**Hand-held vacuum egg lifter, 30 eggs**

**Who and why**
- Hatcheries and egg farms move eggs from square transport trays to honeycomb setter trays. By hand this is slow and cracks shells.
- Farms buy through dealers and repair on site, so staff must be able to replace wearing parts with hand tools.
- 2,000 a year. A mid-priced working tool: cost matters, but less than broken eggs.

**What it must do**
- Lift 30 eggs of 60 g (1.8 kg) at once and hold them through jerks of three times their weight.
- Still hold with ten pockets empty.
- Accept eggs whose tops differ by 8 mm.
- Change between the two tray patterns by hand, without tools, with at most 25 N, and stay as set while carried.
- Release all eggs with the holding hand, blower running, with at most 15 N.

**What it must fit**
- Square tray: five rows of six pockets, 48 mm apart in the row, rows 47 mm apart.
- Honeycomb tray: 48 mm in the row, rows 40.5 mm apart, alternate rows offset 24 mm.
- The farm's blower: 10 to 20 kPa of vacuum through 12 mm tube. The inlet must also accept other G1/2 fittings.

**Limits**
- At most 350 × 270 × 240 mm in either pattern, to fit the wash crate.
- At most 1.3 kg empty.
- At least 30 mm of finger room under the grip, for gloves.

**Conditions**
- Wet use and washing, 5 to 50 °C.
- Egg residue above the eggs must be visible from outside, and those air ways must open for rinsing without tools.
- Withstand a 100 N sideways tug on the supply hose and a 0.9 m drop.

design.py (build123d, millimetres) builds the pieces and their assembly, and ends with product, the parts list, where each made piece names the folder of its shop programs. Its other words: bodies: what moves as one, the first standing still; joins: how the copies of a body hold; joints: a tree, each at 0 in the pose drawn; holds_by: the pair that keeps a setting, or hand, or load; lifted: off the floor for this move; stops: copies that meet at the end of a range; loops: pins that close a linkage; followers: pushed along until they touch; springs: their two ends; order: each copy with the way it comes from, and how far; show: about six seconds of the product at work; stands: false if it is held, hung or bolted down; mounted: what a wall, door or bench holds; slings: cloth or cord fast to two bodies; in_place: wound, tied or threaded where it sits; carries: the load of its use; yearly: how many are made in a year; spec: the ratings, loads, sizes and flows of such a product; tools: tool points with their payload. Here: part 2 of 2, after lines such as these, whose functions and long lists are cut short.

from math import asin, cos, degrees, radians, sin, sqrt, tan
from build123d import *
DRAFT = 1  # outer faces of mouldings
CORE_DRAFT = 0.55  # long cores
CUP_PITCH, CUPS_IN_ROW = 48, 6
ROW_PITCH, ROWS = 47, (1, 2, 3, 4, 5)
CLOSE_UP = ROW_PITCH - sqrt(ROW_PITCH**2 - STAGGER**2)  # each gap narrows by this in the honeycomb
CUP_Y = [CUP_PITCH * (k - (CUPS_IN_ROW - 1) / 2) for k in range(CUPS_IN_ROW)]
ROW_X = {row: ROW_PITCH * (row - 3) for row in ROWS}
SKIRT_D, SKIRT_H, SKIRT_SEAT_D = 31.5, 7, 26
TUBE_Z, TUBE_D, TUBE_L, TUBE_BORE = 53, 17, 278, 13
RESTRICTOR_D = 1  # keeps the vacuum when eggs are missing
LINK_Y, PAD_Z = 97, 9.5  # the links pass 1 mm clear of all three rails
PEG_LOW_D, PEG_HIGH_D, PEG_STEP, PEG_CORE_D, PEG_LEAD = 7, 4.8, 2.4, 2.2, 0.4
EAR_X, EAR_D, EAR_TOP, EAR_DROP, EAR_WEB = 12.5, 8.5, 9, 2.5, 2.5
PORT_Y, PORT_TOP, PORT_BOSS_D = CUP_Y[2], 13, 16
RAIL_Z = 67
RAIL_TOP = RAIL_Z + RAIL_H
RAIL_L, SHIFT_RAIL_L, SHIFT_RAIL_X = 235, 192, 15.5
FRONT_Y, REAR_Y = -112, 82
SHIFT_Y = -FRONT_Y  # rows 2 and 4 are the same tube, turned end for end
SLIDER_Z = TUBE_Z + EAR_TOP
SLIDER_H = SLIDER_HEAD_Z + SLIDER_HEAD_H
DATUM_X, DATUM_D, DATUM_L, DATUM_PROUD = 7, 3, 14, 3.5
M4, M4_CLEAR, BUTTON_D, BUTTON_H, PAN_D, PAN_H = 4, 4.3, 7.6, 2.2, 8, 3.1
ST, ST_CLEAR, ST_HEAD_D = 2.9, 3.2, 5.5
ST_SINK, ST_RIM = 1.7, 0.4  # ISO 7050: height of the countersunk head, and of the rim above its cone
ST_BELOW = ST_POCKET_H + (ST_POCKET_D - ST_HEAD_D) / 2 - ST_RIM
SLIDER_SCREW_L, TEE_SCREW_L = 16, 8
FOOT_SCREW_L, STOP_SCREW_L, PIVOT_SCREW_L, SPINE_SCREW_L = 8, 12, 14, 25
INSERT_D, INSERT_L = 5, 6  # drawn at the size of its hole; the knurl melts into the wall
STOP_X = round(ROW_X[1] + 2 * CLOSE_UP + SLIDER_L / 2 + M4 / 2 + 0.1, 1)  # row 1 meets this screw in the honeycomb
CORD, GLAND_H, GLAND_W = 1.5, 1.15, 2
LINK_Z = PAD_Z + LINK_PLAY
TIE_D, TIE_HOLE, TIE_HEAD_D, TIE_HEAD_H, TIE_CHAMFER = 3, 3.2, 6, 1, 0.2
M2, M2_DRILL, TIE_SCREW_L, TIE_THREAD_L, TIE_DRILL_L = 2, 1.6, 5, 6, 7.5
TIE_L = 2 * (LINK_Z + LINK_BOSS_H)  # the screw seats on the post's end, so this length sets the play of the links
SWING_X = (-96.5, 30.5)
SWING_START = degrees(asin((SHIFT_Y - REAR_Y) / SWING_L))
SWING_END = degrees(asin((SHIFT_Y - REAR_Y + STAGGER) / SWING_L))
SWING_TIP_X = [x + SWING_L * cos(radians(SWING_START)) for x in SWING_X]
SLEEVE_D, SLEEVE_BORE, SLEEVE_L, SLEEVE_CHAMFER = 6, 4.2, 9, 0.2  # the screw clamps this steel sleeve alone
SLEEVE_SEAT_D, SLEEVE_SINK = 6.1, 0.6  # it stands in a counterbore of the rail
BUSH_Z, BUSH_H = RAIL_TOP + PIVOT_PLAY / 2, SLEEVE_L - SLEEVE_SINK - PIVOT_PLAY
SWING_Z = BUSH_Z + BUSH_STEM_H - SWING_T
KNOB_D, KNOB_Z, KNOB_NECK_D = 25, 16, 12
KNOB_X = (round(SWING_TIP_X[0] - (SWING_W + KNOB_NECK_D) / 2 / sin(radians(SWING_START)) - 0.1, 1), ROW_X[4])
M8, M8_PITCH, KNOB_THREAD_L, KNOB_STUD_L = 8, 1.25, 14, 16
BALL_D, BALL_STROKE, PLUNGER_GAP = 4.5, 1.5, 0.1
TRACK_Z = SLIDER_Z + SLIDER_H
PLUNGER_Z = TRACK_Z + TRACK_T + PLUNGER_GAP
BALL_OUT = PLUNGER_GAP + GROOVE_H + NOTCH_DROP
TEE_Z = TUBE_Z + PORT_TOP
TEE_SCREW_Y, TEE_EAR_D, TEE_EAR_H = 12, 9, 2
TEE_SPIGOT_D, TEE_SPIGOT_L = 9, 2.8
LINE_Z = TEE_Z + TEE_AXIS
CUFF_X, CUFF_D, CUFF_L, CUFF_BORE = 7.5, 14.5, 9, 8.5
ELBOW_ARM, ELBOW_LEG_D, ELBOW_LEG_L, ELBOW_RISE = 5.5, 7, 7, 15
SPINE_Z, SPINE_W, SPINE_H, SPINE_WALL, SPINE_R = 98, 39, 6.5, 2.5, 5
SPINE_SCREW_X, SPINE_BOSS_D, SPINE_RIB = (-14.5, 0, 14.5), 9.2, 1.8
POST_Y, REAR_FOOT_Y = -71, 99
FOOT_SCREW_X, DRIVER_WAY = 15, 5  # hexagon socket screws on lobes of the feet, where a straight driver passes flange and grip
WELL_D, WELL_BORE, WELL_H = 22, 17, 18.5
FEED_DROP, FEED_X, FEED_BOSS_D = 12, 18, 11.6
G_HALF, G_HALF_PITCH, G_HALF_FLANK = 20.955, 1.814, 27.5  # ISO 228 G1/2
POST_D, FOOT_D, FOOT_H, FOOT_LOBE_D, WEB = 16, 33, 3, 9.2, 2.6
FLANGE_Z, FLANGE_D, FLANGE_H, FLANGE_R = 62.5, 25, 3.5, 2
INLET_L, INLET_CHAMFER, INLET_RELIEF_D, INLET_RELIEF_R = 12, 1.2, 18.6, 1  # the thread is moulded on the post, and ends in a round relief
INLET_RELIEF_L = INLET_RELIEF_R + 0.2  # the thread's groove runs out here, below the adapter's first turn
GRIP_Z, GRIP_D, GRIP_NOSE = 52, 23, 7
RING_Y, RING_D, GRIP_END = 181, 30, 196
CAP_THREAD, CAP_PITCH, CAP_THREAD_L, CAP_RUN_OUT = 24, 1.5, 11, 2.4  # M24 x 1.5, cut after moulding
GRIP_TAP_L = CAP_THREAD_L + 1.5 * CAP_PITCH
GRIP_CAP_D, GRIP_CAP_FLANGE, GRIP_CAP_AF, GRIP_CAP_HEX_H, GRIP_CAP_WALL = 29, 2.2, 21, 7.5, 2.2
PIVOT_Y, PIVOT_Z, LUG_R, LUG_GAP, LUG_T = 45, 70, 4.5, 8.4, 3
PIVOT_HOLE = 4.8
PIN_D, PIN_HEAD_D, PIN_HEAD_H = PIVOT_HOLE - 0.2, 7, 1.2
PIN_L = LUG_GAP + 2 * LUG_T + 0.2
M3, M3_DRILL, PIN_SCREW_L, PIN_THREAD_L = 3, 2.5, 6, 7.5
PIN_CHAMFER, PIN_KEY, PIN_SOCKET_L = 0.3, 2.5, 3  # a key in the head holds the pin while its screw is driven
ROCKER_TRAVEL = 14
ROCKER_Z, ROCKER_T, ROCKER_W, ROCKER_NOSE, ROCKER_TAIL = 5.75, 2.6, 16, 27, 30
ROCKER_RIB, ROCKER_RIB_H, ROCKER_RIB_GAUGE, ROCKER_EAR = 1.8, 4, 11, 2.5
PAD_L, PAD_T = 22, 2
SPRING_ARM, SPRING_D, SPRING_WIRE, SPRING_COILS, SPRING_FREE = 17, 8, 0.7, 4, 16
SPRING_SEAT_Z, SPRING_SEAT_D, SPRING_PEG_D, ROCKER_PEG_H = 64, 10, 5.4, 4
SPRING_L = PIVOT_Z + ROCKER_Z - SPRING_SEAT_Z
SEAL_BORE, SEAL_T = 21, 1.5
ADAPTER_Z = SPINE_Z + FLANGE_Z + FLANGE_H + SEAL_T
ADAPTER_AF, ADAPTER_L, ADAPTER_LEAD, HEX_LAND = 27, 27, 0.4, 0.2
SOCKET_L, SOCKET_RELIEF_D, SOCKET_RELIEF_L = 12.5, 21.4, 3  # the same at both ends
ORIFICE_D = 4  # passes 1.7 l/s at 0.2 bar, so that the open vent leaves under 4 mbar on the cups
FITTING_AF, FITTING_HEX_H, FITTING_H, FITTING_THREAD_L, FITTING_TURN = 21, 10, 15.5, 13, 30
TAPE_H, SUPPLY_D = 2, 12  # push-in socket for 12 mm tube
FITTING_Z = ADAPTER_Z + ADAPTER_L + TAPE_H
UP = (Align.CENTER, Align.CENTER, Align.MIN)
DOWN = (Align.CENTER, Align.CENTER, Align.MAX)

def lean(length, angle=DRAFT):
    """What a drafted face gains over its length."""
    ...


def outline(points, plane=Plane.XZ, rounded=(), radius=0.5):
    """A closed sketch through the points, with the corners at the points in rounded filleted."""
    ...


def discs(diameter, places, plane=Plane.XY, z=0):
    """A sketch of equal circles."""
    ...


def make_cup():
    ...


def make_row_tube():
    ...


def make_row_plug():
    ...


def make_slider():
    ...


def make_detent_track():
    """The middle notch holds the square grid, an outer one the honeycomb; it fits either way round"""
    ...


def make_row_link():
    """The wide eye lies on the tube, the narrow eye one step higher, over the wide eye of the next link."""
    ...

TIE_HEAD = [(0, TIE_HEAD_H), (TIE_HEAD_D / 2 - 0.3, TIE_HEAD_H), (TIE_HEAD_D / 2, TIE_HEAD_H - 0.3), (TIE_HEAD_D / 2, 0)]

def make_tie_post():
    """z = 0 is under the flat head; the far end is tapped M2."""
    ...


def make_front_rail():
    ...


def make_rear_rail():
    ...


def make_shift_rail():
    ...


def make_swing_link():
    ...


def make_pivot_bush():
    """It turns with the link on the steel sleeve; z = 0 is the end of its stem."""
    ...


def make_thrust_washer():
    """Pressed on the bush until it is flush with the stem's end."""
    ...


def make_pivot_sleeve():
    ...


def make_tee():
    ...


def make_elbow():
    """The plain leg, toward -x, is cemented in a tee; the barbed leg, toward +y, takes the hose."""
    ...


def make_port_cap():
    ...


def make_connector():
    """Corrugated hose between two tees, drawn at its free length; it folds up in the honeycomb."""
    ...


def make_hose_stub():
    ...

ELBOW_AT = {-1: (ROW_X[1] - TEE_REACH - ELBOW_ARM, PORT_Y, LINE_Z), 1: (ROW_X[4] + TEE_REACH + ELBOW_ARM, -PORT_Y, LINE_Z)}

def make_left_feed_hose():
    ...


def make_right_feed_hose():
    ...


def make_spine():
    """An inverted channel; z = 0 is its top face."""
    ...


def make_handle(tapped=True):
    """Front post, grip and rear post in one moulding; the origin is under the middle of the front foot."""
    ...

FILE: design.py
def make_grip_cap():
    inner, hex_top = CAP_THREAD / 2 - GRIP_CAP_WALL - 0.6, GRIP_CAP_FLANGE + GRIP_CAP_HEX_H
    crown = GRIP_CAP_AF / 2 - GRIP_CAP_WALL
    with BuildPart() as cap:
        revolve(outline([(0, -CAP_THREAD_L), (CAP_THREAD / 2 - 0.9, -CAP_THREAD_L), (CAP_THREAD / 2, 0.9 - CAP_THREAD_L), (CAP_THREAD / 2, 0), (GRIP_CAP_D / 2, 0), (GRIP_CAP_D / 2 - lean(GRIP_CAP_FLANGE), GRIP_CAP_FLANGE), (0, GRIP_CAP_FLANGE)]), Axis.Z)
        with BuildSketch(Plane.XY.offset(GRIP_CAP_FLANGE)):
            RegularPolygon(GRIP_CAP_AF / 2, 6, major_radius=False)
        extrude(amount=GRIP_CAP_HEX_H, taper=DRAFT)
        chamfer(cap.faces().sort_by(Axis.Z)[-1].edges(), 0.7)
        revolve(outline([(0, -CAP_THREAD_L), (inner + lean(CAP_THREAD_L), -CAP_THREAD_L), (inner, 0), (crown, GRIP_CAP_FLANGE), (crown - lean(GRIP_CAP_HEX_H), hex_top - GRIP_CAP_WALL), (0, hex_top - GRIP_CAP_WALL)]), Axis.Z, mode=Mode.SUBTRACT)
    return cap.part


def lug(root):
    """Side view of an ear round the pivot, with drafted flanks up to its root."""
    draft = radians(2 * DRAFT)
    y, z = LUG_R * cos(draft), -LUG_R * sin(draft)
    wide = y + lean(root - z, 2 * DRAFT)
    with BuildSketch(Plane.YZ) as sketch:
        with BuildLine():
            Polyline((y, z), (wide, root), (-wide, root), (-y, z))
            ThreePointArc((-y, z), (0, -LUG_R), (y, z))
        make_face()
    return sketch.sketch


def make_rocker():
    """The origin is on the pivot; the pad lies under the nose, toward -y."""
    top, hub = ROCKER_Z + ROCKER_T, LUG_GAP / 2 - 0.2
    with BuildPart() as rocker:
        with BuildSketch(Plane.XY.offset(ROCKER_Z)) as plan:
            with Locations((0, (ROCKER_TAIL - ROCKER_NOSE) / 2)):
                Rectangle(ROCKER_W, ROCKER_NOSE + ROCKER_TAIL)
            fillet(plan.vertices().group_by(Axis.Y)[-1], ROCKER_W / 2 - 1)
            fillet(plan.vertices().group_by(Axis.Y)[0], 2)
        extrude(amount=ROCKER_T, taper=2 * DRAFT)
        # two ribs stiffen it from the nose to the spring; ridges keep the thumb on the tail
        crest = [(1.2 - ROCKER_NOSE, top + ROCKER_RIB_H), (2, top + ROCKER_RIB_H)]
        with BuildPart(mode=Mode.PRIVATE) as ribs:
            extrude(outline([(0.8 - ROCKER_NOSE, top), *crest, (SPRING_ARM - 3, top)], Plane.YZ, crest, 2.5), ROCKER_W, both=True)
            with BuildSketch(Plane.XZ):
                with Locations((0, top)), GridLocations(ROCKER_RIB_GAUGE, 0, 2, 1):
                    Trapezoid(ROCKER_RIB, ROCKER_RIB_H + 1, 90 - DRAFT, align=(Align.CENTER, Align.MIN))
            extrude(amount=ROCKER_TAIL, both=True, mode=Mode.INTERSECT)
        add(ribs.part)
        with Locations((0, SPRING_ARM + 3, top)), GridLocations(0, 2.5, 1, 5):
            Box(ROCKER_W - 6, 1.2, 0.5, align=UP)
        # ears, a keel to the spring peg, and the peg
        with BuildPart(mode=Mode.PRIVATE) as ears:
            extrude(lug(ROCKER_Z), LUG_GAP, both=True)
            with BuildSketch(Plane.XZ):
                with Locations((0, ROCKER_Z)), GridLocations(2 * hub - ROCKER_EAR, 0, 2, 1):
                    Trapezoid(ROCKER_EAR, ROCKER_Z + LUG_R + 1, 90 - CORE_DRAFT, rotation=180, align=(Align.CENTER, Align.MIN))
            extrude(amount=ROCKER_TAIL, both=True, mode=Mode.INTERSECT)
        add(ears.part)
        extrude(outline([(LUG_R + 1.5, ROCKER_Z), (LUG_R + 1.6, ROCKER_Z - 2), (SPRING_ARM - SPRING_D / 2 - 1, ROCKER_Z - 1), (SPRING_ARM - SPRING_D / 2 - 0.9, ROCKER_Z)], Plane.YZ), ROCKER_RIB / 2, both=True)
        extrude(discs(PIVOT_HOLE, [(0, 0)], Plane.YZ), LUG_GAP, both=True, mode=Mode.SUBTRACT)
        extrude(discs(SPRING_PEG_D + 2 * lean(ROCKER_PEG_H), [(0, SPRING_ARM)], z=ROCKER_Z), -ROCKER_PEG_H, taper=DRAFT)
        extrude(discs(PEG_CORE_D, [(0, SPRING_ARM)], z=ROCKER_Z - ROCKER_PEG_H), ROCKER_PEG_H, taper=DRAFT, mode=Mode.SUBTRACT)
    return rocker.part


PAD_CORNER = 2


def make_valve_pad():
    with BuildPart() as pad:
        with BuildSketch():
            RectangleRounded(ROCKER_W, PAD_L, PAD_CORNER)
        extrude(amount=PAD_T)
    return pad.part


def make_valve_spring():
    with BuildPart() as spring:
        Cylinder(SPRING_D / 2, SPRING_L, align=UP)
        Cylinder(SPRING_D / 2 - SPRING_WIRE, SPRING_L, align=UP, mode=Mode.SUBTRACT)
    return spring.part


def make_pivot_pin():
    """z = 0 is under the head, which has a hexagon socket; the far end is tapped M3."""
    drill = M3_DRILL / 2
    section = [(drill, -PIN_HEAD_H), (PIN_HEAD_D / 2 - PIN_CHAMFER, -PIN_HEAD_H), (PIN_HEAD_D / 2, PIN_CHAMFER - PIN_HEAD_H), (PIN_HEAD_D / 2, 0), (PIN_D / 2, 0), (PIN_D / 2, PIN_L - PIN_CHAMFER), (PIN_D / 2 - PIN_CHAMFER, PIN_L),
               (M3 / 2, PIN_L), (M3 / 2, PIN_L - PIN_THREAD_L), (drill, PIN_L - PIN_THREAD_L)]
    with BuildPart() as pin:
        revolve(outline(section), Axis.Z)
        with BuildSketch(Plane.XY.offset(-PIN_HEAD_H)):
            RegularPolygon(PIN_KEY / 2 + 0.02, 6, major_radius=False)
        extrude(amount=PIN_SOCKET_L, mode=Mode.SUBTRACT)
    return pin.part


def hexagon(across, height):
    """A hexagon with its corners turned off at 30 degrees at both ends."""
    drop = lean(across / 4, 30)
    with BuildPart() as nut:
        with BuildSketch():
            RegularPolygon(across / 2, 6, major_radius=False)
        extrude(amount=height)
        face = across / 2 - HEX_LAND
        revolve(outline([(0, 0), (face, 0), (face + across / 4, drop), (face + across / 4, height - drop), (face, height), (0, height)]), Axis.Z, mode=Mode.INTERSECT)
    return nut.part


def make_adapter():
    """Hexagon socket, ISO 228 G1/2 at both ends; the web between them holds the orifice."""
    end = [(G_HALF / 2 + ADAPTER_LEAD, 0), (G_HALF / 2, ADAPTER_LEAD), (G_HALF / 2, SOCKET_L - SOCKET_RELIEF_L), (SOCKET_RELIEF_D / 2, SOCKET_L - SOCKET_RELIEF_L), (SOCKET_RELIEF_D / 2, SOCKET_L), (ORIFICE_D / 2, SOCKET_L)]
    with BuildPart() as adapter:
        add(hexagon(ADAPTER_AF, ADAPTER_L))
        revolve(outline([(0, 0), *end, *[(r, ADAPTER_L - z) for r, z in reversed(end)], (0, ADAPTER_L)]), Axis.Z, mode=Mode.SUBTRACT)
    return adapter.part


# ---------------------------------------------------------------- bought parts


def ring(bore, outside, height):
    with BuildPart() as washer:
        Cylinder(outside / 2, height, align=UP)
        Cylinder(bore / 2, height, align=UP, mode=Mode.SUBTRACT)
    return washer.part


def o_ring(bore):
    with BuildPart() as seal:
        Torus((bore + CORD) / 2, CORD / 2)
    return seal.part


def make_foot_screw():
    """ISO 7380, M4."""
    with BuildPart() as screw:
        with BuildSketch(Plane.XZ):
            with BuildLine():
                Polyline((1.55, BUTTON_H), (0, BUTTON_H), (0, -FOOT_SCREW_L), (M4 / 2 - 0.45, -FOOT_SCREW_L), (M4 / 2, 0.48 - FOOT_SCREW_L), (M4 / 2, 0), (BUTTON_D / 2, 0), (BUTTON_D / 2, 0.35))
                RadiusArc((BUTTON_D / 2, 0.35), (1.55, BUTTON_H), -4.4)
            make_face()
        revolve(axis=Axis.Z)
        with BuildSketch(Plane.XY.offset(BUTTON_H)):
            RegularPolygon(1.25, 6, major_radius=False)
        extrude(amount=-1.3, mode=Mode.SUBTRACT)
    return screw.part


def cross_screw(section, top, rounded=(), radius=1.2, recess=2.8):
    with BuildPart() as screw:
        revolve(outline(section, rounded=rounded, radius=radius), Axis.Z)
        with Locations((0, 0, top)):
            Box(recess, recess / 4, 0.4 * recess, align=DOWN, mode=Mode.SUBTRACT)
            Box(recess / 4, recess, 0.4 * recess, align=DOWN, mode=Mode.SUBTRACT)
    return screw.part


def pan_screw(length):
    """ISO 7045, M4."""
    r, rim = M4 / 2, (PAN_D / 2, PAN_H)
    return cross_screw([(0, -length), (r - 0.45, -length), (r, 0.48 - length), (r, 0), (PAN_D / 2, 0), rim, (0, PAN_H)], PAN_H, [rim], 1.9, 4.2)


def make_tie_screw():
    r = M2 / 2
    return cross_screw([(0, -TIE_SCREW_L), (r - 0.25, -TIE_SCREW_L), (r, 0.25 - TIE_SCREW_L), (r, 0), *reversed(TIE_HEAD)], TIE_HEAD_H, recess=2)


def make_tee_screw():
    r, head = ST / 2, ST_HEAD_D / 2
    return cross_screw([(0, -TEE_SCREW_L), (0.3, -TEE_SCREW_L), (r, 2.3 - TEE_SCREW_L), (r, 0), (head, 0), (head, 2.4), (0, 2.4)], 2.4, [(head, 2.4)])


def make_slider_screw():
    r = ST / 2
    return cross_screw([(0, -SLIDER_SCREW_L), (0.3, -SLIDER_SCREW_L), (r, 2.3 - SLIDER_SCREW_L), (r, -ST_SINK), (ST_HEAD_D / 2, -ST_RIM), (ST_HEAD_D / 2, 0), (0, 0)], 0)


def make_pin_screw():
    r = M3 / 2
    return cross_screw([(0, -PIN_SCREW_L), (r - 0.35, -PIN_SCREW_L), (r, 0.35 - PIN_SCREW_L), (r, 0), (2.8, 0), (2.8, 2.4), (0, 2.4)], 2.4, [(2.8, 2.4)])


def make_insert():
    with BuildPart() as insert:
        Cylinder(INSERT_D / 2, INSERT_L, align=DOWN)
        Cylinder(M4 / 2, INSERT_L, align=DOWN, mode=Mode.SUBTRACT)
    return insert.part


def make_dowel():
    with BuildPart() as dowel:
        Cylinder(DATUM_D / 2, DATUM_L, align=UP)
        chamfer(dowel.edges().filter_by(GeomType.CIRCLE), 0.3)
    return dowel.part


def make_knob():
    with BuildPart() as knob:
        with Locations((0, 0, KNOB_Z)):
            Sphere(KNOB_D / 2)
        Cylinder(KNOB_NECK_D / 2, KNOB_Z, align=UP)
        Cylinder(M8 / 2, KNOB_THREAD_L, align=UP, mode=Mode.SUBTRACT)
    return knob.part


def make_knob_stud():
    """ISO 4026, M8; z = 0 is its top face."""
    with BuildPart() as stud:
        Cylinder(M8 / 2, KNOB_STUD_L, align=DOWN)
        chamfer(stud.faces().sort_by(Axis.Z)[0].edges(), 0.6)
        with BuildSketch():
            RegularPolygon(2, 6, major_radius=False)
        extrude(amount=-4.7, mode=Mode.SUBTRACT)
    return stud.part


def make_plunger():
    """The threaded body, with a lip round the ball and a slot at the far end; z = 0 is its nose."""
    r, room = BALL_D / 2, BALL_D + 0.1
    lip = sqrt(r**2 - (r - BALL_STROKE) ** 2)
    with BuildPart() as body:
        revolve(outline([(lip, 0), (M8 / 2 - 0.8, 0), (M8 / 2, 0.8), (M8 / 2, KNOB_STUD_L), (0, KNOB_STUD_L), (0, room), (room / 2, room), (room / 2, 0.45)]), Axis.Z)
        with Locations((0, 0, KNOB_STUD_L)):
            Box(M8, 1.2, 1.5, align=DOWN, mode=Mode.SUBTRACT)
    return body.part


def make_plunger_ball():
    with BuildPart() as ball:
        Sphere(BALL_D / 2)
    return ball.part


RELEASE_SLEEVE_D, RELEASE_SLEEVE_L, RELEASE_STROKE, RELEASE_BEAD = 15.5, 5, 1.5, 0.4


def make_fitting():
    """Push-in fitting, R1/2 to 12 mm tube; z = 0 is under its hexagon."""
    with BuildPart() as fitting:
        add(hexagon(FITTING_AF, FITTING_HEX_H))
        Cylinder(G_HALF / 2, FITTING_THREAD_L, align=DOWN)
        revolve(outline([(0, FITTING_HEX_H), (10, FITTING_HEX_H), (10, FITTING_HEX_H + 2), (9.3, FITTING_HEX_H + 2.3), (9.3, FITTING_H), (0, FITTING_H)]), Axis.Z)
        for diameter, depth in ((RELEASE_SLEEVE_D, RELEASE_SLEEVE_L), (SUPPLY_D, 19), (SUPPLY_D - 2, FITTING_H + FITTING_THREAD_L)):
            with Locations((0, 0, FITTING_H)):
                Hole(diameter / 2, depth)
        with Locations((0, 0, FITTING_H - RELEASE_SLEEVE_L + 1)):
            Cylinder(RELEASE_SLEEVE_D / 2 + RELEASE_BEAD + 0.1, RELEASE_STROKE + 1, align=DOWN, mode=Mode.SUBTRACT)
    return fitting.part


def make_release_ring():
    with BuildPart() as release:
        with BuildSketch(Plane.XY.offset(RELEASE_STROKE)):
            Ellipse(11.5, 10)
        extrude(amount=3)
        fillet(release.edges().filter_by(GeomType.ELLIPSE), 0.7)
        with Locations((0, 0, -RELEASE_SLEEVE_L)):
            Cylinder(RELEASE_SLEEVE_D / 2, RELEASE_SLEEVE_L + 2, align=UP)
            Cone(RELEASE_SLEEVE_D / 2 - 0.1, RELEASE_SLEEVE_D / 2 + RELEASE_BEAD, 1, align=UP)
        Hole(SUPPLY_D / 2 + 0.1)
    return release.part


def make_thread_tape():
    return ring(G_HALF, G_HALF + 2, TAPE_H)


def make_inlet_seal():
    return ring(SEAL_BORE, FLANGE_D, SEAL_T)


def make_tee_o_ring():
    return o_ring(TEE_SPIGOT_D)


def make_post_o_ring():
    return o_ring(WELL_BORE)


def make_cap_o_ring():
    return o_ring(CAP_THREAD)


def make_stop_screw():
    return pan_screw(STOP_SCREW_L)


def make_pivot_screw():
    return pan_screw(PIVOT_SCREW_L)


def make_spine_screw():
    return pan_screw(SPINE_SCREW_L)


# ---------------------------------------------------------------- places

ROW_AT = {row: Location((ROW_X[row], 0, 0), (0, 0, 0 if row % 2 else 180)) for row in ROWS}
HANGERS = [(row, y) for row in ROWS for y in ((FRONT_Y, REAR_Y) if row % 2 else (FRONT_Y,))]  # in the row's own frame
LINKS = [(row, y) for y in (-LINK_Y, LINK_Y) for row in ROWS[:-1]]  # from this row to the next
PIVOTS = [(x, REAR_Y) for x in SWING_X] + [(x, SHIFT_Y) for x in SWING_TIP_X]
FOOT_SCREWS = [(x, y) for y in (POST_Y, REAR_FOOT_Y) for x in (-FOOT_SCREW_X, FOOT_SCREW_X)]
BALL_AT = [KNOB_X[1], SHIFT_Y, PLUNGER_Z - BALL_OUT + BALL_D / 2]
HANDLE_AT = Pos(0, POST_Y, SPINE_Z)
ROCKER_AT = HANDLE_AT * Pos(0, PIVOT_Y, PIVOT_Z)
GRIP_END_AT = HANDLE_AT * Pos(0, GRIP_END, GRIP_Z) * Rot(-90, 0, 0)
TO_RIGHT, TO_LEFT = Rot(0, 90, 0), Rot(0, -90, 0)

if __name__ == "__main__":
    cup, tube, plug, slider, link, tie = make_cup(), make_row_tube(), make_row_plug(), make_slider(), make_row_link(), make_tie_post()
    tee, elbow, cap, connector, stub = make_tee(), make_elbow(), make_port_cap(), make_connector(), make_hose_stub()
    swing, bush, thrust, sleeve, knob = make_swing_link(), make_pivot_bush(), make_thrust_washer(), make_pivot_sleeve(), make_knob()
    slider_screw, tee_screw, tee_ring, insert = make_slider_screw(), make_tee_screw(), make_tee_o_ring(), make_insert()
    foot_screw, stop_screw, pivot_screw = make_foot_screw(), make_stop_screw(), make_pivot_screw()
    spine_screw, tie_screw, dowel = make_spine_screw(), make_tie_screw(), make_dowel()
    assembly = Compound(children=[
        Pos(0, FRONT_Y, RAIL_Z) * make_front_rail(),  # Front rail-1
        Pos(0, REAR_Y, RAIL_Z) * make_rear_rail(),  # Rear rail-1
        Pos(SHIFT_RAIL_X, SHIFT_Y, RAIL_Z) * make_shift_rail(),  # Shift rail-1
        *[Pos(DATUM_X, y, RAIL_TOP + DATUM_PROUD - DATUM_L) * dowel for y in (FRONT_Y, REAR_Y)],  # Dowel
        *[ROW_AT[row] * Pos(0, 0, TUBE_Z) * tube for row in ROWS],  # Row tube
        *[Pos(ROW_X[row], y, 0) * cup for row in ROWS for y in CUP_Y],  # Suction cup
        *[Pos(ROW_X[row], way * TUBE_L / 2, TUBE_Z) * Rot(-90 * way, 0, 0) * plug for row in ROWS for way in (-1, 1)],  # Row plug
        *[ROW_AT[row] * Pos(0, y, SLIDER_Z) * slider for row, y in HANGERS],  # Slider
        *[ROW_AT[row] * Pos(x, y, SLIDER_Z + SLIDER_H - ST_BELOW) * slider_screw for row, y in HANGERS for x in (-EAR_X, EAR_X)],  # Slider screw
        *[Pos(ROW_X[row], y, TUBE_Z) * Rot(turn, 0, 0) * Pos(0, 0, LINK_Z) * link for row, y in LINKS for turn in (0, 180)],  # Row link
        *[Pos(ROW_X[row] + ROW_PITCH / 2, y, TUBE_Z + TIE_L / 2) * tie for row, y in LINKS],  # Tie post
        *[Pos(ROW_X[row] + ROW_PITCH / 2, y, TUBE_Z - TIE_L / 2) * Rot(180, 0, 0) * tie_screw for row, y in LINKS],  # Tie screw, locking patch
        *[Pos(STOP_X, y, RAIL_TOP) * stop_screw for y in (FRONT_Y, REAR_Y)],  # Stop screw
        *[Pos(x, REAR_Y, SWING_Z) * Rot(0, 0, SWING_START) * swing for x in SWING_X],  # Swing link
        *[Pos(x, y, BUSH_Z) * thrust for x, y in PIVOTS],  # Thrust washer
        *[Pos(x, y, BUSH_Z) * bush for x, y in PIVOTS],  # Pivot bush
        *[Pos(x, y, RAIL_TOP - SLEEVE_SINK) * sleeve for x, y in PIVOTS],  # Pivot sleeve
        *[Pos(x, y, RAIL_TOP - SLEEVE_SINK + SLEEVE_L) * pivot_screw for x, y in PIVOTS],  # Pivot screw, locking patch
        *[Pos(x, SHIFT_Y, RAIL_TOP) * knob for x in KNOB_X],  # Ball knob
        Pos(KNOB_X[0], SHIFT_Y, PLUNGER_Z + KNOB_STUD_L) * make_knob_stud(),  # Knob stud, locking patch-1
        Pos(KNOB_X[1], SHIFT_Y, PLUNGER_Z) * make_plunger(),  # Detent plunger-1
        Pos(*BALL_AT) * make_plunger_ball(),  # Detent ball-1
        Pos(ROW_X[4], SHIFT_Y, TRACK_Z) * make_detent_track(),  # Detent track-1
        *[ROW_AT[row] * Pos(0, PORT_Y, TEE_Z) * tee for row in ROWS],  # Tee
        *[ROW_AT[row] * Pos(0, PORT_Y, TEE_Z - GLAND_H / 2) * tee_ring for row in ROWS],  # Tee O-ring
        *[ROW_AT[row] * Pos(0, PORT_Y + y, TEE_Z + TEE_EAR_H) * tee_screw for row in ROWS for y in (-TEE_SCREW_Y, TEE_SCREW_Y)],  # Tee screw
        *[Pos(ROW_X[row] + CUFF_X, PORT_Y if row % 2 else -PORT_Y, LINE_Z) * TO_RIGHT * connector for row in (1, 2, 3)],  # Corrugated hose
        Pos(ROW_X[2] - CUFF_X, -PORT_Y, LINE_Z) * TO_LEFT * cap,  # Port cap-1
        Pos(ROW_X[5] + CUFF_X, PORT_Y, LINE_Z) * TO_RIGHT * cap,  # Port cap-2
        Pos(*ELBOW_AT[-1]) * Rot(-ELBOW_RISE, 0, 0) * Rot(0, 0, 180) * elbow,  # Elbow-1
        Pos(*ELBOW_AT[1]) * Rot(180 - ELBOW_RISE, 0, 0) * elbow,  # Elbow-2
        Pos(0, 0, 0) * make_left_feed_hose(),  # Left feed hose-1
        Pos(0, 0, 0) * make_right_feed_hose(),  # Right feed hose-1
        Pos(0, 0, SPINE_Z) * make_spine(),  # Spine-1
        *[Pos(side * FEED_X, POST_Y, SPINE_Z - FEED_DROP) * Rot(0, 90 * side, 0) * stub for side in (-1, 1)],  # Hose stub
        *[Pos(x, y, SPINE_Z) * insert for x, y in FOOT_SCREWS],  # Insert
        *[Pos(x, y, SPINE_Z) * spine_screw for y in (FRONT_Y, REAR_Y) for x in SPINE_SCREW_X],  # Spine screw, locking patch
        HANDLE_AT * make_handle(),  # Handle-1
        HANDLE_AT * Pos(0, 0, -GLAND_H / 2) * make_post_o_ring(),  # Post O-ring-1
        *[Pos(x, y, SPINE_Z + FOOT_H) * foot_screw for x, y in FOOT_SCREWS],  # Foot screw, locking patch
        GRIP_END_AT * make_grip_cap(),  # Grip cap-1
        GRIP_END_AT * Pos(0, 0, -GLAND_H / 2) * make_cap_o_ring(),  # Cap O-ring-1
        ROCKER_AT * make_rocker(),  # Rocker-1
        ROCKER_AT * Pos(0, PAD_L / 2 - ROCKER_NOSE, ROCKER_Z - PAD_T) * make_valve_pad(),  # Valve pad-1
        HANDLE_AT * Pos(0, PIVOT_Y + SPRING_ARM, SPRING_SEAT_Z) * make_valve_spring(),  # Valve spring-1
        ROCKER_AT * Pos(-LUG_GAP / 2 - LUG_T, 0, 0) * TO_RIGHT * make_pivot_pin(),  # Pivot pin-1
        ROCKER_AT * Pos(PIN_L - LUG_GAP / 2 - LUG_T, 0, 0) * TO_RIGHT * make_pin_screw(),  # Pin screw, locking patch-1
        Pos(0, POST_Y, ADAPTER_Z - SEAL_T) * make_inlet_seal(),  # Inlet seal-1
        Pos(0, POST_Y, ADAPTER_Z) * make_adapter(),  # Adapter-1
        Pos(0, POST_Y, FITTING_Z) * Rot(0, 0, FITTING_TURN) * make_fitting(),  # Push-in fitting-1
        Pos(0, POST_Y, FITTING_Z - TAPE_H) * make_thread_tape(),  # Thread tape-1
        Pos(0, POST_Y, FITTING_Z + FITTING_H) * make_release_ring(),  # Release ring-1
    ])


def copies(name, *numbers):
    return [f"{name}-{n}" for n in numbers]


def thread(male, d, pitch, start, end):
    return {"male": male, "d": d, "pitch": pitch, "from": start, "to": end}


def put(names, way=(0, 0, 1), travel=30):
    return {"put": names if isinstance(names, list) else [names], "from": list(way), "travel": travel}


def row_sliders(row):
    return [k + 1 for k, (on, _) in enumerate(HANGERS) if on == row]


def row_cups(row):
    return copies("Suction cup", *range(CUPS_IN_ROW * (row - 1) + 1, CUPS_IN_ROW * row + 1))


ROW_END = {1: ("Elbow-1", -1), 2: ("Port cap-1", -1), 4: ("Elbow-2", 1), 5: ("Port cap-2", 1)}


def row_steps(row):
    """A tube with all that is fixed to it but the cups."""
    sliders = row_sliders(row)
    return [
        {"put": [f"Row tube-{row}"]},
        put(f"Row plug-{2 * row - 1}", (0, -1, 0), 15),
        put(f"Row plug-{2 * row}", (0, 1, 0), 15),
        put(copies("Slider", *sliders), travel=10),
        put(copies("Slider screw", *[2 * k - n for k in sliders for n in (1, 0)]), travel=20),
        *([put("Detent track-1", travel=10)] if row == 4 else []),
        put(f"Tee O-ring-{row}", travel=10),
        put(f"Tee-{row}", travel=10),
        put(copies("Tee screw", 2 * row - 1, 2 * row), travel=15),
        *([put(ROW_END[row][0], (ROW_END[row][1], 0, 0), 15)] if row in ROW_END else []),
    ]


def row_body(row):
    return pieces_of(row_steps(row)) + row_cups(row)


def link_name(row, y):
    return f"{'front' if y < 0 else 'rear'} link {row}-{row + 1}"


def link_steps(row, y):
    """A pair of links is closed before the next is begun: one arm holds the pair, the other drives its screw."""
    k = LINKS.index((row, y)) + 1
    return [put(f"Row link-{2 * k - 1}", travel=25), put(f"Tie post-{k}", travel=40), put(f"Row link-{2 * k}", (0, 0, -1), 25), put(f"Tie screw, locking patch-{k}", (0, 0, -1), 15)]


def swing_steps(k):
    """Bushes and washers are pressed together on the link, so that it goes onto its sleeves as one."""
    return [{"put": [f"Swing link-{k}"]}, put(copies("Pivot bush", k, k + 2), travel=10), put(copies("Thrust washer", k, k + 2), (0, 0, -1), 10)]


def pieces_of(steps):
    return [name for step in steps for name in step["put"]]


def row_of(row):
    return "frame" if row == 3 else f"row {row}"


def link_pins(row, y):
    """Each link pair is hinged on its inner row, and closes a loop on its outer row."""
    inner, outer = (row + 1, row) if row < 3 else (row, row + 1)
    return inner, outer, [ROW_X[inner], y, TUBE_Z], [ROW_X[outer], y, TUBE_Z]


CLEAR = {"material": "PC", "finish": "clear"}
RED_TPE = {"material": "TPE", "finish": "#e8200c plastic"}
SILICONE = {"material": "silicone", "finish": "clear"}  # translucent, without pigment, so that residue shows
RAIL = {"material": "aluminium 6063-T6", "finish": "aluminium"}
FITTING = "push-in fitting PC12-04, R1/2 to 12 mm tube, rated for vacuum"
PLUNGER = "ball spring plunger M8 x 16, ball 4.5, stroke 1.5, 18 to 31 N, stainless, with locking patch"
ACETAL = {"material": "acetal (POM)", "finish": "#e4e6dc plastic"}
STAINLESS = {"material": "stainless steel 304", "finish": "stainless steel"}
X, Y, Z = [1, 0, 0], [0, 1, 0], [0, 0, 1]
SPRING_FOOT = [0, POST_Y + PIVOT_Y + SPRING_ARM, SPINE_Z + SPRING_SEAT_Z]
SHIFT = SWING_END - SWING_START
INLET = [0, POST_Y, FITTING_Z + FITTING_H]
EGG_NEWTONS = 0.6 * 3  # an egg of 60 g, three times over

product = {
    "name": "Hand-held vacuum egg lifting gripper, 30 suction cups",
    "yearly": 2000,
    "pieces": {
        "Front rail": {"folder": "front_rail", **RAIL},
        "Rear rail": {"folder": "rear_rail", **RAIL},
        "Shift rail": {"folder": "shift_rail", **RAIL},
        "Row tube": {"folder": "row_tube", **CLEAR},
        "Suction cup": {"folder": "cup", **SILICONE},
        "Row plug": {"folder": "row_plug", **RED_TPE},
        "Slider": {"folder": "slider", "material": "acetal (POM)", "finish": "#e6e4e0 plastic"},
        "Row link": {"folder": "row_link", **CLEAR},
        "Tie post": {"folder": "tie_post", **STAINLESS, "threads": [thread(False, M2, 0.4, [0, 0, -TIE_L], [0, 0, TIE_THREAD_L - TIE_L])]},
        "Swing link": {"folder": "swing_link", "material": "aluminium 5052-H32", "finish": "aluminium"},
        "Pivot bush": {"folder": "pivot_bush", **ACETAL},
        "Thrust washer": {"folder": "thrust_washer", **ACETAL},
        "Pivot sleeve": {"folder": "pivot_sleeve", "material": "stainless steel 303", "finish": "stainless steel"},
        "Detent track": {"folder": "detent_track", **ACETAL},
        "Tee": {"folder": "tee", **CLEAR},
        "Elbow": {"folder": "elbow", **CLEAR},
        "Port cap": {"folder": "port_cap", **RED_TPE},
        "Corrugated hose": {"folder": "connector", **SILICONE},
        "Hose stub": {"folder": "hose_stub", "material": "brass C360", "finish": "nickel"},
        "Spine": {"folder": "spine", **CLEAR},
        "Handle": {"folder": "handle", **CLEAR, "threads": [thread(False, CAP_THREAD, CAP_PITCH, [0, GRIP_END - CAP_RUN_OUT, GRIP_Z], [0, GRIP_END - GRIP_TAP_L, GRIP_Z]),
                                                            thread(True, G_HALF, G_HALF_PITCH, [0, 0, FLANGE_Z + FLANGE_H + INLET_L], [0, 0, FLANGE_Z + FLANGE_H + INLET_RELIEF_L])]},
        "Grip cap": {"folder": "grip_cap", "material": "PP", "finish": "#e8200c plastic", "threads": [thread(True, CAP_THREAD, CAP_PITCH, [0, 0, -CAP_THREAD_L], [0, 0, -CAP_RUN_OUT])]},
        "Rocker": {"folder": "rocker", **CLEAR},
        "Valve pad": {"folder": "valve_pad", "material": "foam", "finish": "#d81e10 plastic"},  # closed-cell EPDM sponge, self-adhesive

        "Valve spring": {"folder": "valve_spring", **STAINLESS},
        "Pivot pin": {"folder": "pivot_pin", "material": "stainless steel 303", "finish": "stainless steel", "threads": [thread(False, M3, 0.5, [0, 0, PIN_L], [0, 0, PIN_L - PIN_THREAD_L])]},
        "Adapter": {"folder": "adapter", "material": "brass C360", "finish": "chrome", "threads": [thread(False, G_HALF, G_HALF_PITCH, [0, 0, end], [0, 0, abs(end - SOCKET_L + SOCKET_RELIEF_L)]) for end in (0, ADAPTER_L)]},
        "Push-in fitting": {"bought": FITTING, "material": "brass", "finish": "brass", "grams": 42, "threads": [thread(True, G_HALF, G_HALF_PITCH, [0, 0, 0], [0, 0, -FITTING_THREAD_L])]},
        "Release ring": {"bought": FITTING, "material": "acetal (POM)", "finish": "#1a5cf0 plastic", "grams": 1.5},
        "Thread tape": {"bought": "PTFE thread seal tape 12 x 0.1, wound on the fitting", "material": "PTFE", "finish": "white plastic", "grams": 0.3},
        "Inlet seal": {"bought": "flat sealing washer G1/2, 21 x 25 x 1.5, PTFE", "material": "PTFE", "finish": "white plastic", "grams": 0.5},
        "Left feed hose": {"bought": "silicone hose 6 x 9, food grade, translucent, 125 long", "material": "silicone", "finish": "clear", "grams": 5.1},
        "Right feed hose": {"bought": "silicone hose 6 x 9, food grade, translucent, 160 long", "material": "silicone", "finish": "clear", "grams": 6.3},
        "Ball knob": {"bought": "ball knob 25 mm with neck, tapped M8, red phenolic", "material": "bakelite", "finish": "#f01808 plastic", "grams": 12, "threads": [thread(False, M8, M8_PITCH, [0, 0, 0], [0, 0, KNOB_THREAD_L])]},
        "Detent plunger": {"bought": PLUNGER, **STAINLESS, "grams": 3.6, "threads": [thread(True, M8, M8_PITCH, [0, 0, 0], [0, 0, KNOB_STUD_L])]},
        "Detent ball": {"bought": PLUNGER, "material": "stainless steel 420", "finish": "stainless steel", "grams": 0.4},
        "Tee O-ring": {"bought": "ORING 9x1.5", "material": "silicone", "finish": "white plastic"},
        "Post O-ring": {"bought": "ORING 17x1.5", "material": "silicone", "finish": "white plastic"},
        "Cap O-ring": {"bought": "ORING 24x1.5", "material": "silicone", "finish": "white plastic"},
        "Dowel": {"bought": "ISO2338 3x14", **STAINLESS},
        "Insert": {"bought": "INSERT M4x6", "finish": "brass"},
        # screws that carry a pivot or clamp plastic have a dry patch: liquid thread lock would crack the polycarbonate
        # torques above the patch's drag: 0.35 N m on polycarbonate (14 MPa under the head), 1.2 on the pivot sleeves, 0.2 on the tie posts
        "Stop screw": {"bought": "ISO7045 M4x12", **STAINLESS},
        "Pivot screw, locking patch": {"bought": "ISO7045 M4x14", **STAINLESS},
        "Foot screw, locking patch": {"bought": "ISO7380 M4x8", **STAINLESS},
        "Spine screw, locking patch": {"bought": "ISO7045 M4x25", **STAINLESS},
        "Knob stud, locking patch": {"bought": "ISO4026 M8x16", **STAINLESS},
        "Tie screw, locking patch": {"bought": "wafer head screw M2 x 5, head 6 x 1, cross recess", **STAINLESS, "grams": 0.3, "threads": [thread(True, M2, 0.4, [0, 0, 0], [0, 0, -TIE_SCREW_L])]},
        "Pin screw, locking patch": {"bought": "ISO7045 M3x6", **STAINLESS},
        "Tee screw": {"bought": "TAPPING 2.9x8", **STAINLESS},
        "Slider screw": {"bought": "countersunk tapping screw ISO 7050 ST2.9 x 16, cross recess", **STAINLESS, "grams": 0.7, "threads": [thread(True, ST, -1.1, [0, 0, -ST_SINK], [0, 0, -SLIDER_SCREW_L])]},
    },
    "bodies": {
        "frame": ["Spine-1", "Handle-1", "Front rail-1", "Rear rail-1", *row_body(3)],
        "rocker": ["Rocker-1", "Valve pad-1"],
        "left swing link": pieces_of(swing_steps(1)),
        "right swing link": pieces_of(swing_steps(2)),
        "shift rail": ["Shift rail-1", *copies("Ball knob", 1, 2), "Knob stud, locking patch-1", "Detent plunger-1", *copies("Pivot sleeve", 3, 4), *copies("Pivot screw, locking patch", 3, 4)],
        "detent ball": ["Detent ball-1"],
        **{f"row {row}": row_body(row) + (["Corrugated hose-2"] if row == 2 else []) for row in ROWS if row != 3},
        **{link_name(*place): pieces_of(link_steps(*place)) for place in LINKS},
    },
    "joins": [
        # cups, plugs, caps and hoses hold by their own stretch, over barbs or on ribs
        *[[cup, f"Row tube-{row}", "press"] for row in ROWS for cup in row_cups(row)],
        *[[plug, f"Row tube-{row}", "press"] for row in ROWS for plug in copies("Row plug", 2 * row - 1, 2 * row)],
        ["Dowel-1", "Front rail-1", "press"], ["Dowel-2", "Rear rail-1", "press"],
        *[[f"Pivot bush-{k}", other, "press"] for k in (1, 2, 3, 4) for other in (f"Swing link-{2 - k % 2}", f"Thrust washer-{k}")],
        *[[insert, "Spine-1", "press"] for insert in copies("Insert", 1, 2, 3, 4)],  # pressed in hot
        ["Port cap-1", "Tee-2", "press"], ["Port cap-2", "Tee-5", "press"],
        ["Elbow-1", "Tee-1", "glue"], ["Elbow-2", "Tee-4", "glue"],  # solvent cement
        ["Hose stub-1", "Spine-1", "glue"], ["Hose stub-2", "Spine-1", "glue"],  # epoxy
        ["Left feed hose-1", "Hose stub-1", "press"], ["Right feed hose-1", "Hose stub-2", "press"],
        ["Corrugated hose-1", "Tee-3", "press"], ["Corrugated hose-2", "Tee-2", "press"], ["Corrugated hose-3", "Tee-3", "press"],
        ["Valve pad-1", "Rocker-1", "glue"],
        ["Release ring-1", "Push-in fitting-1", "snap"],
    ],
    "joints": [
        {"name": "release", "type": "hinge", "on": "frame", "moves": "rocker", "at": [0, POST_Y + PIVOT_Y, SPINE_Z + PIVOT_Z], "axis": [-1, 0, 0], "range": [0, ROCKER_TRAVEL]},
        {"name": "shift", "type": "hinge", "on": "frame", "moves": "left swing link", "at": [*PIVOTS[0], SWING_Z], "axis": Z, "range": [0, SHIFT], "holds_by": ["Detent ball-1", "Detent track-1"], "lifted": True},  # about 18 N at a knob frees it from either notch
        {"name": "right swing link", "type": "hinge", "on": "frame", "moves": "right swing link", "at": [*PIVOTS[1], SWING_Z], "axis": Z},
        {"name": "shift rail", "type": "hinge", "on": "left swing link", "moves": "shift rail", "at": [*PIVOTS[2], SWING_Z], "axis": Z},
        {"name": "detent", "type": "slide", "on": "shift rail", "moves": "detent ball", "at": BALL_AT, "axis": Z, "range": [BALL_OUT - BALL_STROKE, BALL_OUT]},
        *[{"name": f"row {row}", "type": "slide", "on": "frame" if row % 2 else "shift rail", "moves": f"row {row}", "at": [ROW_X[row], REAR_Y if row % 2 else SHIFT_Y, RAIL_Z], "axis": X} for row in ROWS if row != 3],
        *[{"name": link_name(*place), "type": "hinge", "on": row_of(link_pins(*place)[0]), "moves": link_name(*place), "at": link_pins(*place)[2], "axis": Z} for place in LINKS],
    ],
    "loops": [
        {"between": ["right swing link", "shift rail"], "at": [*PIVOTS[3], SWING_Z], "axis": Z},
        *[{"between": [link_name(*place), row_of(link_pins(*place)[1])], "at": link_pins(*place)[3], "axis": Z} for place in LINKS],
    ],
    "followers": [{"joint": "detent", "between": ["Detent ball-1", "Detent track-1"], "toward": -1}],
    "stops": [
        {"joint": "release", "at": 0, "between": ["Valve pad-1", "Handle-1"]},
        {"joint": "release", "at": ROCKER_TRAVEL, "between": ["Rocker-1", "Handle-1"]},
        {"joint": "shift", "at": 0, "between": ["Swing link-1", "Ball knob-1"]},
        {"joint": "shift", "at": SHIFT, "between": ["Slider-2", "Stop screw-2"]},
    ],
    "springs": [{"copy": "Valve spring-1", "from": ["frame", SPRING_FOOT], "to": ["rocker", [*SPRING_FOOT[:2], SPRING_FOOT[2] + SPRING_L]]}],
    "slings": [["Corrugated hose-1", "frame", "row 1"], ["Corrugated hose-2", "row 2", "row 4"], ["Corrugated hose-3", "frame", "row 5"],
               ["Left feed hose-1", "frame", "row 1"], ["Right feed hose-1", "frame", "row 4"]],
    # no axis is powered, so there are no drives, boards or cables; the blower is sold apart
    "tools": [{"on": "Suction cup-15", "at": [0, CUP_Y[2], 0], "payload_kg": 1.8}],
    "carries": [{"on": copies("Row tube", *ROWS), "newtons": len(ROWS) * CUPS_IN_ROW * EGG_NEWTONS}],  # the eggs hang on the cups, which hand it on to the tubes
    "stands": False,  # it is held at work; between lifts it is put down on its cups
    "mounted": ["Handle-1"],  # a hand holds it there, not a wall or bench
    "order": [
        *[{"group": f"row {row}", "steps": row_steps(row)} for row in ROWS],
        {"put": ["@row 3"]},
        put("Front rail-1", X, 140),
        put("Rear rail-1", X, 140),
        put(copies("Dowel", 1, 2), travel=15),
        put("Corrugated hose-1", (-1, 0, 0), 15),
        put("Corrugated hose-3", X, 15),
        put("@row 1", (-1, 0, 0), 45),
        put("@row 5", X, 45),
        put(copies("Stop screw", 1, 2)),
        put("@row 2", (0, 0, -1), 60),
        put("Corrugated hose-2", X, 15),
        {"put": ["@row 4"], "path": [[10, 0, 0], [0, 0, -60]]},
        put("Shift rail-1", X, 170),
        *[step for row, y in reversed(LINKS) for step in link_steps(row, y)],
        put(copies("Pivot sleeve", 1, 2, 3, 4), travel=10),
        *[{"group": f"swing link {k}", "steps": swing_steps(k)} for k in (1, 2)],
        put("@swing link 1", travel=12),
        put("@swing link 2", travel=12),
        put(copies("Pivot screw, locking patch", 1, 2, 3, 4), travel=20),
        put(["Detent plunger-1", "Detent ball-1"], travel=10),  # run down to the track between two notches, and back by 30 degrees
        put("Knob stud, locking patch-1", travel=10),
        put(copies("Ball knob", 1, 2), travel=20),  # each locks its stud against the rail
        {"group": "spine", "steps": [{"put": ["Spine-1"]}, put(copies("Insert", 1, 2, 3, 4), travel=10), put("Hose stub-1", (-1, 0, 0), 15), put("Hose stub-2", X, 15)]},
        put("@spine"),
        put(copies("Spine screw, locking patch", *range(1, 7)), travel=35),
        put("Post O-ring-1", travel=10),
        {"group": "rocker", "steps": [{"put": ["Rocker-1"]}, put("Valve pad-1", (0, 0, -1), 15)]},
        {"group": "handle", "steps": [
            {"put": ["Handle-1"]}, put("Valve spring-1", travel=15), put("@rocker", travel=20), put("Pivot pin-1", (-1, 0, 0), 20), put("Pin screw, locking patch-1", X, 10),
            put("Cap O-ring-1", Y, 10), put("Grip cap-1", Y, 15)]},
        put("@handle", travel=20),
        put(copies("Foot screw, locking patch", 1, 2, 3, 4), travel=12),
        put("Inlet seal-1", travel=20),
        # the fitting is tightened in the adapter on the bench; the pair then goes onto the plastic thread with 3 N m
        {"group": "fitting", "steps": [{"put": ["Push-in fitting-1", "Release ring-1"]}, {"put": ["Thread tape-1"], "in_place": "wound"}, put("Adapter-1", (0, 0, -1), 20)]},
        put("@fitting", travel=20),
        {"put": ["Left feed hose-1", "Right feed hose-1"], "in_place": "threaded"},  # bent by hand and pushed onto their barbs
        put([cup for row in ROWS for cup in row_cups(row)], (0, 0, -1), 15),
    ],
    "show": [{"move": {"shift": SHIFT}, "seconds": 1.8}, {"move": {"release": ROCKER_TRAVEL}, "seconds": 0.7}, {"move": {"release": 0}, "seconds": 0.7},
             {"move": {"shift": 0}, "seconds": 1.8}, {"move": {"release": ROCKER_TRAVEL}, "seconds": 0.5}, {"move": {"release": 0}, "seconds": 0.5}],
    "spec": {
        "size": [284, 238, 215],
        "grams": 1000,
        "mates": [["Adapter-1", "G1/2"]],
        "flows": [{"of": "air", "bar": -0.2, "in": [ROW_X[row], CUP_Y[-1], SKIRT_H], "out": INLET, "bore": RESTRICTOR_D} for row in (2, 5)],
        "work": [{"drive": "shift", "by": "hand", "out": "row 1", "travel": round(2 * CLOSE_UP, 1), "newtons": 5}],
        "loads": [{"on": "Push-in fitting-1", "newtons": 100, "way": X, "at": INLET}],  # a tug on the supply hose
        "use": "hand-held, wet",
        "celsius": [5, 50],
        "drop_mm": 900,
    },
}
